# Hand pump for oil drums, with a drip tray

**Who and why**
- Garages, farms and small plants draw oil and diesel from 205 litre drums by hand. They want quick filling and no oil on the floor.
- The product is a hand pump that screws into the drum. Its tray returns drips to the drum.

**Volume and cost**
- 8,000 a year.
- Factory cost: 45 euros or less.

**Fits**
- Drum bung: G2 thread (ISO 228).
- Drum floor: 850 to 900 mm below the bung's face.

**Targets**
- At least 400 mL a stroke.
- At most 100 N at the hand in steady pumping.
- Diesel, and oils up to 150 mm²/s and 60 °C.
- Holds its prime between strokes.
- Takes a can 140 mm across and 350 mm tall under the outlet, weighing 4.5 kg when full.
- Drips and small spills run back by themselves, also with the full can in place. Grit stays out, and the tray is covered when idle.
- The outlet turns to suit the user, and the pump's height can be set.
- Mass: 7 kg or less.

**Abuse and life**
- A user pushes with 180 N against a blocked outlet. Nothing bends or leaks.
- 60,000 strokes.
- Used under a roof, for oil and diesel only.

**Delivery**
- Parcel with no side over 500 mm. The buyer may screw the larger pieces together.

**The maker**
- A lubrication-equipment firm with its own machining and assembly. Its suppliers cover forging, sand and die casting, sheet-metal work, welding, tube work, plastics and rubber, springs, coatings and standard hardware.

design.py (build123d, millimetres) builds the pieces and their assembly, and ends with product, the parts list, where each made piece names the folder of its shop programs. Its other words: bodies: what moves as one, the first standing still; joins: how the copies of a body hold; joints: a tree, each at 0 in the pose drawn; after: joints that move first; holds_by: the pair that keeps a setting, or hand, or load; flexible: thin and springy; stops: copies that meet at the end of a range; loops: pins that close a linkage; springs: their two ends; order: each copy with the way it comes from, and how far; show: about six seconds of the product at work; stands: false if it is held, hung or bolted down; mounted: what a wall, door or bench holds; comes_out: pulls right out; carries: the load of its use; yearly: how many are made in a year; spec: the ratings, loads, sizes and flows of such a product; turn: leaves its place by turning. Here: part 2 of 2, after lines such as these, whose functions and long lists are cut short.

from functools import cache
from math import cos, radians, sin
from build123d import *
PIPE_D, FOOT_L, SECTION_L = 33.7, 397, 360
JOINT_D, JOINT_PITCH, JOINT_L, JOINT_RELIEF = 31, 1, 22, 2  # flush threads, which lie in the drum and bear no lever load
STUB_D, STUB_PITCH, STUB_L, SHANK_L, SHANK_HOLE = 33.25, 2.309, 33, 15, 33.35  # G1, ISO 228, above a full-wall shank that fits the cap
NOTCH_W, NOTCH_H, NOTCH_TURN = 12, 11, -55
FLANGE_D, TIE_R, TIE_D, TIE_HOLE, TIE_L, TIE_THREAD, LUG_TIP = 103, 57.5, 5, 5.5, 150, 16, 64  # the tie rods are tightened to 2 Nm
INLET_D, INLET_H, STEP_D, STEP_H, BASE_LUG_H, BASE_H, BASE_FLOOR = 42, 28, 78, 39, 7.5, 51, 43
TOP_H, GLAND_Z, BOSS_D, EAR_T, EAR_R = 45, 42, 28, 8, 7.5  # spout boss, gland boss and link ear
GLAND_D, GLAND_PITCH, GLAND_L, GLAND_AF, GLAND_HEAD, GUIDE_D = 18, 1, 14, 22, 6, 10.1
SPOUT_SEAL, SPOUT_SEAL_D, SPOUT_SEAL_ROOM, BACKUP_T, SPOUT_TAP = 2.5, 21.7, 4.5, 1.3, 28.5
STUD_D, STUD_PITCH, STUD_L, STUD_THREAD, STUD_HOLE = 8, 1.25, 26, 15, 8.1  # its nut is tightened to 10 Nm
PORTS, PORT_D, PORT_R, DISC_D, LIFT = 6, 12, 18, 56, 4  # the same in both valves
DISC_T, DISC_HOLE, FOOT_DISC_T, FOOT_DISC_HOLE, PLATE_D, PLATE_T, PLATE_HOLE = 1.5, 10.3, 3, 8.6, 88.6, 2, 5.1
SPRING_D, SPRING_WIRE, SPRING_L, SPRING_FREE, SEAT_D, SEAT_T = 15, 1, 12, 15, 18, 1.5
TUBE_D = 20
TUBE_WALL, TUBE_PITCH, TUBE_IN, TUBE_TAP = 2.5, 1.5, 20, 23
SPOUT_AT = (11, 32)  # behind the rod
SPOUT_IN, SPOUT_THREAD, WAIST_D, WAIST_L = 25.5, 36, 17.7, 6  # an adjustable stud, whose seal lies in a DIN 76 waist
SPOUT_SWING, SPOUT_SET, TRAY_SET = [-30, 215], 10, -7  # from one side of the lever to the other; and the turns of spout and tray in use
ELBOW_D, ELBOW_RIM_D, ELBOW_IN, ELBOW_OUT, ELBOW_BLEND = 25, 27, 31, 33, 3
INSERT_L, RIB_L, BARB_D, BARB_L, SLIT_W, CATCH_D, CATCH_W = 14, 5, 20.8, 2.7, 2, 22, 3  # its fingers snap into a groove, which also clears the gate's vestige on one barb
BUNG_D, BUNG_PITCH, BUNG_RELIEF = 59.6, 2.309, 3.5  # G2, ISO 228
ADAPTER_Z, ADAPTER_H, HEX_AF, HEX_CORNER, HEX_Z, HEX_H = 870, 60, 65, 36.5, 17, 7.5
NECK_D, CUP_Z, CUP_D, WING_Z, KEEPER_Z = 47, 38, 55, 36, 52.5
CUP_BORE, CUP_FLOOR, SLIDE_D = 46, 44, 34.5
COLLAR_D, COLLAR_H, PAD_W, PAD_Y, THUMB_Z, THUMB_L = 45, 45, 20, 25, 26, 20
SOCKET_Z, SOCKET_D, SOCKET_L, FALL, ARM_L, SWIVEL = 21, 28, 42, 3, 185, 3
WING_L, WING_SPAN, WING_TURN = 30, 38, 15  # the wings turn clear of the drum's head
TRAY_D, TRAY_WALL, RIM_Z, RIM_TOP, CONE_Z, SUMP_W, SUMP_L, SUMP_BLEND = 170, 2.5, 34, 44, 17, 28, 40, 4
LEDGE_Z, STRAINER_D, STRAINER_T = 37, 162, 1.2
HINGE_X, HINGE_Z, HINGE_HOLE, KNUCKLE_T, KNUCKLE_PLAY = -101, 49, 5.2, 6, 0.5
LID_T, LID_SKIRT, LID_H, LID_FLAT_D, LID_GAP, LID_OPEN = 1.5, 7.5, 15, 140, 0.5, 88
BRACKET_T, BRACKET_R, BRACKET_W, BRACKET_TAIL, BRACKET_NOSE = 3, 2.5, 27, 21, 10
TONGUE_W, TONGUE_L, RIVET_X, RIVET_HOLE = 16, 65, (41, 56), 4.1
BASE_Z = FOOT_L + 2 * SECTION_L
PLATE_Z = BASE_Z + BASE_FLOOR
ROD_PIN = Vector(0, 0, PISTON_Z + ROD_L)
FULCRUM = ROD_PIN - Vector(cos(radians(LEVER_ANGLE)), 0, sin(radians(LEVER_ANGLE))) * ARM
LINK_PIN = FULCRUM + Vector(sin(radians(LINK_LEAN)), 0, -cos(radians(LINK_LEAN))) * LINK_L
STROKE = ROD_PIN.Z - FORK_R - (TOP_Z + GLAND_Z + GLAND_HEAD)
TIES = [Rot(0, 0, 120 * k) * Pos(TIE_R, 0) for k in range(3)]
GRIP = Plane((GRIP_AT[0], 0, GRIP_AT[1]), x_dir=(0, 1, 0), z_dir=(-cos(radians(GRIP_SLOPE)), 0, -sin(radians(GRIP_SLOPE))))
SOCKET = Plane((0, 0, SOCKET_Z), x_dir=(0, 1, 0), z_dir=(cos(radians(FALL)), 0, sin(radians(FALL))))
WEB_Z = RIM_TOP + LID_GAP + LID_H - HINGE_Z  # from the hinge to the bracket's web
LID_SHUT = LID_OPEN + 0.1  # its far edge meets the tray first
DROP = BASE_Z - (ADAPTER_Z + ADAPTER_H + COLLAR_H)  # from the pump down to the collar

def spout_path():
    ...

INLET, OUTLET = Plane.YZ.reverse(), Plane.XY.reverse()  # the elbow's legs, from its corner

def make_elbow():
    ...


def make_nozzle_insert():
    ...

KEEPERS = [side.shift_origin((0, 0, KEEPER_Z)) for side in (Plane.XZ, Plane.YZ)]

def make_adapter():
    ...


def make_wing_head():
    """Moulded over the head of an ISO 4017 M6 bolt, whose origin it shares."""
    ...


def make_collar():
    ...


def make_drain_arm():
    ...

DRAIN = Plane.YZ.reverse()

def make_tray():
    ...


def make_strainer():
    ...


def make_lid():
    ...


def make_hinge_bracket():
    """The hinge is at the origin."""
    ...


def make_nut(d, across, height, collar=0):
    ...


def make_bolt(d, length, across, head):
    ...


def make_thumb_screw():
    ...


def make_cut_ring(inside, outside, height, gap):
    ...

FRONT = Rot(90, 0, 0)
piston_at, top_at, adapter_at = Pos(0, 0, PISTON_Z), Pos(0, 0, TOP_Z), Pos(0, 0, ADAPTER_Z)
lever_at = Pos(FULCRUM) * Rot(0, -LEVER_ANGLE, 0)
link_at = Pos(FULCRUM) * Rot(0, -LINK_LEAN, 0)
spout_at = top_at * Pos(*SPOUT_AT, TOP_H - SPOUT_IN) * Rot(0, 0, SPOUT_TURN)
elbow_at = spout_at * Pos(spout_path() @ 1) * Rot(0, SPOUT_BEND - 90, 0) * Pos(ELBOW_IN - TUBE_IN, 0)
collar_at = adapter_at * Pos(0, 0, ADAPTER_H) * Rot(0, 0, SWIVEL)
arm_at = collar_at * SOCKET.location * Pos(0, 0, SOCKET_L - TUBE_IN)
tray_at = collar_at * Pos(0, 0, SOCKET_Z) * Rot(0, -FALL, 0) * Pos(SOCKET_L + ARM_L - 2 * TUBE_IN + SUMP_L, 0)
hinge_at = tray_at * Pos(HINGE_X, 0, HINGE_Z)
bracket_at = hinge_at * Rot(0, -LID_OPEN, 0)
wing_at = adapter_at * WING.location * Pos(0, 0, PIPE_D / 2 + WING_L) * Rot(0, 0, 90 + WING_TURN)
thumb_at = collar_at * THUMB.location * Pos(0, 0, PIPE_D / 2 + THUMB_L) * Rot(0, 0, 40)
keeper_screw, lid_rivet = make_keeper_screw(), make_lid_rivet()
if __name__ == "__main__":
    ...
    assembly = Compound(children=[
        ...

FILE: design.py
        spout_at * Pos(0, 0, SPOUT_IN - BACKUP_T) * make_cut_ring(WAIST_D, SPOUT_SEAL_D, BACKUP_T, 0.1),  # Back-up ring-1
        spout_at * Pos(0, 0, SPOUT_IN) * make_nut(TUBE_D, 27, 6),  # Spout nut-1
        elbow_at * make_elbow(),  # Elbow-1
        elbow_at * Pos(0, 0, -ELBOW_OUT) * make_nozzle_insert(),  # Nozzle insert-1
        adapter_at * make_adapter(),  # Adapter-1

        *[adapter_at * keeper.offset(CUP_D / 2).location * keeper_screw for keeper in KEEPERS],  # Keeper screw
        wing_at * make_bolt(6, WING_L, 10, 4),  # Wing bolt-1
        wing_at * make_wing_head(),  # Wing head-1
        collar_at * make_collar(),  # Collar-1
        thumb_at * make_thumb_screw(),  # Thumb screw-1
        arm_at * make_drain_arm(),  # Drain arm-1
        tray_at * make_tray(),  # Tray-1
        tray_at * Pos(0, 0, LEDGE_Z) * Rot(0, 0, 90) * make_strainer(),  # Strainer-1
        bracket_at * make_hinge_bracket(),  # Hinge bracket-1
        bracket_at * Pos(-HINGE_X, 0, WEB_Z - LID_H) * make_lid(),  # Lid-1
        *[bracket_at * Pos(x, 0, WEB_Z + BRACKET_T) * lid_rivet for x in RIVET_X],  # Lid rivet
        hinge_at * FRONT * Pos(0, 0, BRACKET_W / 2) * make_bolt(5, 35, 8, 3.5),  # Hinge bolt-1
        hinge_at * Rot(-90, 0, 0) * Pos(0, 0, BRACKET_W / 2 + 0.2) * make_nut(5, 8, 4.7, 1.5),  # Hinge nut-1
    ])


def made(name, material, finish, *threads, **more):
    return name, {"folder": name.lower().replace(" ", "_"), "material": material, "finish": finish, **({"threads": threads} if threads else {}), **more}


def thread(male, d, pitch, start, end, at=Location()):
    return {"male": male, "d": d, "pitch": pitch, "from": point(at, 0, 0, start), "to": point(at, 0, 0, end)}


def point(place, *xyz):
    return list((place * Pos(*xyz)).position) if xyz else list(place.position)


def way(place, *xyz):
    return list((place * Pos(*xyz)).position - place.position)


def put(names, side, travel):
    return {"put": names.split(", "), "from": side, "travel": travel}


def group(name, first, *steps):
    return {"group": name, "steps": [{"put": [first]}, *steps]}


def copies(name, count):
    return [f"{name}-{k + 1}" for k in range(count)]


X, Y, Z, BACK, BELOW = [1, 0, 0], [0, 1, 0], [0, 0, 1], [0, -1, 0], [0, 0, -1]
A380, CAST_GREY, PLATED = "aluminium A380", "#96938e paint", "zinc steel"
SPIGOT_THREAD = thread(True, JOINT_D, JOINT_PITCH, -JOINT_L, -JOINT_RELIEF)
SPOUT_END = Plane(spout_path() @ 1, z_dir=spout_path() % 1).location

product = {
    "name": "Lever piston drum pump with drain-back tray",
    "yearly": 8000,
    "pieces": {
        **dict([
            made("Foot tube", "mild steel S235", PLATED, thread(False, JOINT_D, JOINT_PITCH, FOOT_L - JOINT_L - 2, FOOT_L)),
            made("Suction tube", "mild steel S235", PLATED, SPIGOT_THREAD, thread(False, JOINT_D, JOINT_PITCH, SECTION_L - JOINT_L - 2, SECTION_L)),
            made("Top tube", "mild steel S235", PLATED, SPIGOT_THREAD, thread(True, STUB_D, STUB_PITCH, SECTION_L + SHANK_L - 3, SECTION_L + STUB_L)),
            made("Bottom cap", A380, CAST_GREY, thread(False, STUB_D, STUB_PITCH, SHANK_L, STUB_L),
                 *[thread(False, TIE_D, 0.8, STEP_H, STEP_H + BASE_LUG_H, lug) for lug in TIES]),
            made("Gasket", "rubber NBR", "black rubber"),
            made("Valve plate", "structural steel S355", PLATED),
            made("Foot disc", "rubber NBR", "black rubber"),
            made("Foot rivet", "cold-heading steel C10C", PLATED, set=True),
            made("Cylinder", "aluminium 6063-T6", "aluminium"),
            made("Top cap", A380, CAST_GREY, thread(False, GLAND_D, GLAND_PITCH, GLAND_Z - GLAND_L, GLAND_Z),
                 thread(False, TUBE_D, TUBE_PITCH, TOP_H - SPOUT_TAP, TOP_H - SPOUT_SEAL_ROOM, Pos(SPOUT_AT))),
            made("Gland nut", "brass C360", "brass", thread(True, GLAND_D, GLAND_PITCH, -GLAND_L, -1.5)),
            made("Piston rod", "steel C45", "chrome", thread(True, STUD_D, STUD_PITCH, -STUD_L, STUD_THREAD - STUD_L)),
            made("Piston", A380, "aluminium"),
            made("Valve disc", "steel DC01", PLATED),
            made("Valve spring", "stainless steel 304", "stainless steel"),
            made("Spring seat", "acetal (POM)", "white plastic"),
            made("Lever", A380, "#b9b3ac paint"),
            made("Link", "steel DC01", PLATED),
            made("Spout", "mild steel S235", PLATED, thread(True, TUBE_D, TUBE_PITCH, 0, SPOUT_THREAD), thread(True, TUBE_D, TUBE_PITCH, -TUBE_IN, 0, SPOUT_END)),
            made("Elbow", "zinc", CAST_GREY, thread(False, TUBE_D, TUBE_PITCH, ELBOW_IN - TUBE_TAP, ELBOW_IN, INLET.location)),
            made("Nozzle insert", "PP", "grey plastic"),
            made("Adapter", A380, "aluminium", thread(True, BUNG_D, BUNG_PITCH, 0, HEX_Z - BUNG_RELIEF)),
            made("Wing head", "PA6", "black plastic"),
            made("Collar", A380, "aluminium", thread(False, TUBE_D, TUBE_PITCH, SOCKET_L - TUBE_TAP, SOCKET_L, SOCKET.location)),
            made("Drain arm", "mild steel S235", PLATED, thread(True, TUBE_D, TUBE_PITCH, 0, TUBE_IN), thread(True, TUBE_D, TUBE_PITCH, ARM_L - TUBE_IN, ARM_L)),
            made("Tray", A380, CAST_GREY, thread(False, TUBE_D, TUBE_PITCH, SUMP_L - TUBE_TAP, SUMP_L, DRAIN.location)),
            made("Strainer", "steel DC01", PLATED),
            made("Hinge bracket", "structural steel S355", PLATED),
            made("Lid", "steel DC01", "#85868a paint"),
        ]),
        "Tie rod": {"bought": "hexagon-head through bolt M5 x 150, class 8.8", "material": "bolt steel 23MnB4", "finish": PLATED,
                    "threads": [thread(True, TIE_D, 0.8, -TIE_L, TIE_THREAD - TIE_L)]},
        "Cylinder seal": {"bought": "ORING 88x2", "material": "rubber NBR"},
        "Rod seal": {"bought": "ORING 10x2.5", "material": "rubber NBR"},
        "Piston seal": {"bought": "ORING 77x3.5", "material": "rubber NBR"},  # drawn stretched on its groove
        "Guide ring": {"bought": "piston guide ring 84 x 81 x 6, scarf-cut", "material": "PTFE", "finish": "brown plastic", "flexible": True},
        "Spout seal": {"bought": "ORING 17.5x2.5", "material": "rubber NBR"},
        "Back-up ring": {"bought": "back-up ring 17.7 x 21.7 x 1.3, scarf-cut", "material": "PTFE", "finish": "white plastic", "flexible": True},
        "Piston washer": {"bought": "ISO7089 M8"},
        "Piston nut": {"bought": "ISO7040 M8"},
        "Rod clip": {"bought": "DIN6799 8"},
        "Link pin": {"bought": "hardened clevis pin 5 x 18, grooved for a clip", "material": "steel C45", "finish": PLATED},
        "Rod pin": {"bought": "hardened clevis pin 5 x 23, grooved for a clip", "material": "steel C45", "finish": PLATED},
        "Grip plug": {"bought": "ribbed end plug, 22 head for a 15 bore", "material": "LDPE", "finish": "#b9b3ac plastic"},
        "Pin clip": {"bought": "DIN6799 4"},
        "Spout nut": {"bought": "thin lock nut M20x1.5, 27 across flats", "material": "mild steel S235", "finish": PLATED, "threads": [thread(False, TUBE_D, TUBE_PITCH, 0, 6)]},
        "Keeper screw": {"bought": "ISO7045 M3x6"},
        "Wing bolt": {"bought": "ISO4017 M6x30"},
        "Thumb screw": {"bought": "spade-head thumb screw M5 x 20", "material": "mild steel S235", "finish": PLATED, "threads": [thread(True, 5, 0.8, -THUMB_L, 0)]},
        "Lid rivet": {"bought": "RIVET 4x4.5"},
        "Hinge bolt": {"bought": "ISO4017 M5x35"},
        "Hinge nut": {"bought": "ISO7040 M5"},
    },
    "bodies": {
        "adapter": ["Adapter-1", "Keeper screw-1", "Keeper screw-2"],
        "pump": ["Foot tube-1", "Suction tube-1", "Top tube-1", "Bottom cap-1", "Gasket-1", "Valve plate-1", "Foot rivet-1", "Cylinder-1", *copies("Cylinder seal", 2),
                 "Top cap-1", *copies("Tie rod", 3), "Rod seal-1", "Gland nut-1", "Link pin-1", "Pin clip-1", "Spout seal-1", "Back-up ring-1"],
        "spout": ["Spout-1", "Elbow-1", "Nozzle insert-1"],
        "spout nut": ["Spout nut-1"],
        "plunger": ["Piston rod-1", "Piston-1", "Piston seal-1", "Guide ring-1", *copies("Piston washer", 2), "Piston nut-1",
                    "Valve spring-1", "Spring seat-1", "Rod clip-1"],
        "valve disc": ["Valve disc-1"],
        "foot disc": ["Foot disc-1"],
        "lever": ["Lever-1", "Grip plug-1", "Link pin-2", "Pin clip-2", "Rod pin-1", "Pin clip-3"],
        "links": copies("Link", 2),
        "wing screw": ["Wing bolt-1", "Wing head-1"],
        "tray": ["Collar-1", "Drain arm-1", "Tray-1", "Strainer-1", "Hinge bolt-1", "Hinge nut-1"],
        "thumb screw": ["Thumb screw-1"],
        "lid": ["Hinge bracket-1", "Lid-1", *copies("Lid rivet", 2)],
    },

    "joins": [["Foot rivet-1", "Valve plate-1", "stake"], ["Grip plug-1", "Lever-1", "press"], ["Nozzle insert-1", "Elbow-1", "snap"],
              ["Wing head-1", "Wing bolt-1", "overmould"], ["Strainer-1", "Tray-1", "rests"],
              # These are screwed together; "glue" is the anaerobic sealant that seals and locks their threads
              *[[*pair.split(", "), "glue"] for pair in (
                  "Foot tube-1, Suction tube-1", "Suction tube-1, Top tube-1", "Top tube-1, Bottom cap-1", "Gland nut-1, Top cap-1",
                  "Piston nut-1, Piston rod-1", "Elbow-1, Spout-1", "Drain arm-1, Collar-1", "Tray-1, Drain arm-1")]],

    "joints": [
        {"name": "wing screw", "type": "screw", "on": "adapter", "moves": "wing screw", "at": point(wing_at), "axis": X, "pitch": 1, "range": [0, 11 * 360], "comes_out": True},
        {"name": "swivel", "type": "hinge", "on": "adapter", "moves": "tray", "at": point(collar_at), "axis": Z,
         "after": {"thumb screw": 360, "lid": LID_SHUT}, "holds_by": ["Thumb screw-1", "Top tube-1"]},
        {"name": "thumb screw", "type": "screw", "on": "tray", "moves": "thumb screw", "at": point(thumb_at), "axis": way(thumb_at, 0, 0, 1), "pitch": 0.8,
         "range": [0, 11 * 360], "comes_out": True},
        {"name": "lid", "type": "hinge", "on": "tray", "moves": "lid", "at": point(hinge_at), "axis": way(hinge_at, 0, 1, 0), "range": [0, LID_SHUT]},  # open, it leans past centre
        {"name": "height", "type": "turn-slide", "on": "adapter", "moves": "pump", "at": point(adapter_at), "axis": Z,
         "range": {"slide": [-DROP, BASE_Z - DROP], "turn": [-180, 180]}, "comes_out": True,
         "after": {"wing screw": 360, "thumb screw": 360, "lid": LID_SHUT}, "holds_by": ["Wing bolt-1", "Top tube-1"]},
        {"name": "spout", "type": "screw", "on": "pump", "moves": "spout", "at": point(spout_at), "axis": Z, "pitch": TUBE_PITCH, "range": SPOUT_SWING,
         "after": {"spout nut": 90}, "holds_by": ["Spout nut-1", "Top cap-1"]},
        {"name": "spout nut", "type": "screw", "on": "spout", "moves": "spout nut", "at": point(spout_at), "axis": Z, "pitch": TUBE_PITCH, "range": [-SPOUT_SWING[1], 3 * 360],
         "after": {"spout": SPOUT_SWING[1]}},  # from the cap's boss to the end of the thread
        {"name": "stroke", "type": "slide", "on": "pump", "moves": "plunger", "at": point(piston_at), "axis": Z, "range": [-STROKE, 0],
         "holds_by": ["Piston seal-1", "Cylinder-1"]},
        {"name": "lever", "type": "hinge", "on": "plunger", "moves": "lever", "at": ROD_PIN, "axis": Y},
        {"name": "links", "type": "hinge", "on": "pump", "moves": "links", "at": LINK_PIN, "axis": Y},
        {"name": "piston valve", "type": "slide", "on": "plunger", "moves": "valve disc", "at": point(piston_at), "axis": Z, "range": [0, LIFT], "holds_by": "load"},
        {"name": "foot valve", "type": "slide", "on": "pump", "moves": "foot disc", "at": [0, 0, PLATE_Z], "axis": Z, "range": [0, LIFT],
         "holds_by": "load"},  # the rubber disc also curls as it lifts
    ],
    "loops": [{"between": ["lever", "links"], "at": FULCRUM, "axis": Y}],
    "stops": [
        {"joint": "stroke", "at": 0, "between": ["Piston-1", "Top cap-1"]},
        {"joint": "stroke", "at": -STROKE, "between": ["Lever-1", "Gland nut-1"]},
        {"joint": "piston valve", "at": 0, "between": ["Valve disc-1", "Piston-1"]},
        {"joint": "piston valve", "at": LIFT, "between": ["Valve disc-1", "Spring seat-1"]},
        {"joint": "foot valve", "at": 0, "between": ["Foot disc-1", "Valve plate-1"]},
        {"joint": "foot valve", "at": LIFT, "between": ["Foot disc-1", "Foot rivet-1"]},
        {"joint": "lid", "at": 0, "between": ["Hinge bracket-1", "Tray-1"]},
        {"joint": "lid", "at": LID_SHUT, "between": ["Lid-1", "Tray-1"]},
        {"joint": "height.slide", "at": -DROP, "between": ["Bottom cap-1", "Collar-1"]},
    ],
    "springs": [{"copy": "Valve spring-1", "from": ["valve disc", point(piston_at, 0, 0, DISC_T)], "to": ["plunger", point(piston_at, 0, 0, DISC_T + SPRING_L)]}],
    "order": [
        {"put": ["Bottom cap-1"]},
        put("Gasket-1", Z, 20),
        group("foot valve", "Valve plate-1", put("Foot disc-1", Z, 10), put("Foot rivet-1", Z, 20)),
        put("@foot valve", Z, 25), put("Cylinder seal-1", Z, 20), put("Cylinder-1", Z, 25),
        group("plunger", "Piston rod-1", put("Rod clip-1", [-1, 0, 0], 20), put("Spring seat-1", BELOW, 45), put("Valve spring-1", BELOW, 45),
              put("Valve disc-1", BELOW, 35), put("Piston washer-1", BELOW, 35), put("Piston-1", BELOW, 35), put("Piston washer-2", BELOW, 20),
              put("Piston nut-1", BELOW, 20), put("Piston seal-1", Z, 160), put("Guide ring-1", BELOW, 20)),
        put("@plunger", Z, 40),
        group("head", "Top cap-1", put("Cylinder seal-2", BELOW, 15)),
        put("@head", Z, 160), put("Tie rod-1, Tie rod-2, Tie rod-3", Z, 170),
        group("gland", "Gland nut-1", put("Rod seal-1", Z, 10)),
        put("@gland", Z, 130),
        group("spout", "Spout-1", put("Spout nut-1", BELOW, 40), put("Back-up ring-1", BELOW, 35), put("Spout seal-1", BELOW, 35),
              put("Elbow-1", way(elbow_at, 1, 0, 0), 30), put("Nozzle insert-1", way(elbow_at, 0, 0, -1), 20)),
        put("@spout", Z, 35),  # screwed in with the piston pushed down, so that the bend swings over the rod
        *[put(link, way(link_at, 0, 0, 1), 20) for link in copies("Link", 2)], put("Link pin-1", BACK, 25), put("Pin clip-1", [-1, 0, 0], 15),
        put("Lever-1", way(lever_at, 0, 0, 1), 40), put("Grip plug-1", way(lever_at * GRIP.location, 0, 0, 1), 20),
        put("Link pin-2, Rod pin-1", BACK, 30), put("Pin clip-2, Pin clip-3", [-1, 0, 0], 15),
        put("Top tube-1", BELOW, 45),
        group("mount", "Adapter-1", put("Collar-1", Z, 25), put("Keeper screw-1", BACK, 12), put("Keeper screw-2", X, 12)),
        put("@mount", BELOW, 230),
        group("wing screw", "Wing bolt-1", put("Wing head-1", X, 15)),
        put("@wing screw", X, 20), put("Thumb screw-1", way(thumb_at, 0, 0, 1), 20),
        put("Suction tube-1", BELOW, 45), put("Foot tube-1", BELOW, 45),
        put("Drain arm-1", way(arm_at, 0, 0, 1), 30), put("Tray-1", way(arm_at, 0, 0, 1), 30), put("Strainer-1", way(tray_at, 0, 0, 1), 20),
        group("lid", "Lid-1", put("Hinge bracket-1", way(bracket_at, 0, 0, 1), 25), put("Lid rivet-1, Lid rivet-2", way(bracket_at, 0, 0, 1), 12)),
        put("@lid", way(bracket_at, 0, 0, 1), 25), put("Hinge bolt-1", way(hinge_at, 0, -1, 0), 45), put("Hinge nut-1", way(hinge_at, 0, 1, 0), 15),
    ],
    "show": [  # the spout is aimed across the tray's middle, so that both drips and the full stream land inside its rim
        {"move": {"spout nut": 90, "thumb screw": 360}, "seconds": 0.3}, {"move": {"spout": SPOUT_SET, "swivel": TRAY_SET}, "seconds": 0.8},
        {"move": {"spout nut": -SPOUT_SET, "thumb screw": 0}, "seconds": 0.3},
        *[step for _ in range(2) for step in (
            {"move": {"piston valve": LIFT, "foot valve": 0}, "seconds": 0.1}, {"move": {"stroke": -STROKE}, "seconds": 0.7},
            {"move": {"piston valve": 0, "foot valve": LIFT}, "seconds": 0.1}, {"move": {"stroke": 0}, "seconds": 1})],
        {"move": {"foot valve": 0, "lid": LID_SHUT}, "seconds": 0.8},
    ],
    "carries": [{"on": ["Strainer-1"], "newtons": 45}],  # a full 5 litre can
    "stands": False,
    "mounted": ["Adapter-1"],
    "spec": {
        "mates": [["Adapter-1", "G2"]],
        "work": [{"drive": "lever", "by": "hand", "out": "stroke", "travel": round(STROKE), "newtons": 200}],
        "loads": [{"in": "Cylinder-1", "bar": 1.5}, {"joint": "lever", "newtons": 200}],  # a hand's full force with the nozzle blocked
        "flows": [{"of": "oil", "bar": 1, "in": [0, 0, 4 * NOTCH_H], "out": point(elbow_at, 0, 0, INSERT_L - ELBOW_OUT), "bore": 12,
                   "open": {"foot valve": LIFT, "piston valve": LIFT}, "shut": {"foot valve": 0, "piston valve": 0}},
                  {"of": "oil", "bar": 0, "in": point(tray_at), "out": point(adapter_at, 0, SLIDE_D / 2 + 4, 5), "bore": 8}],
    },
}
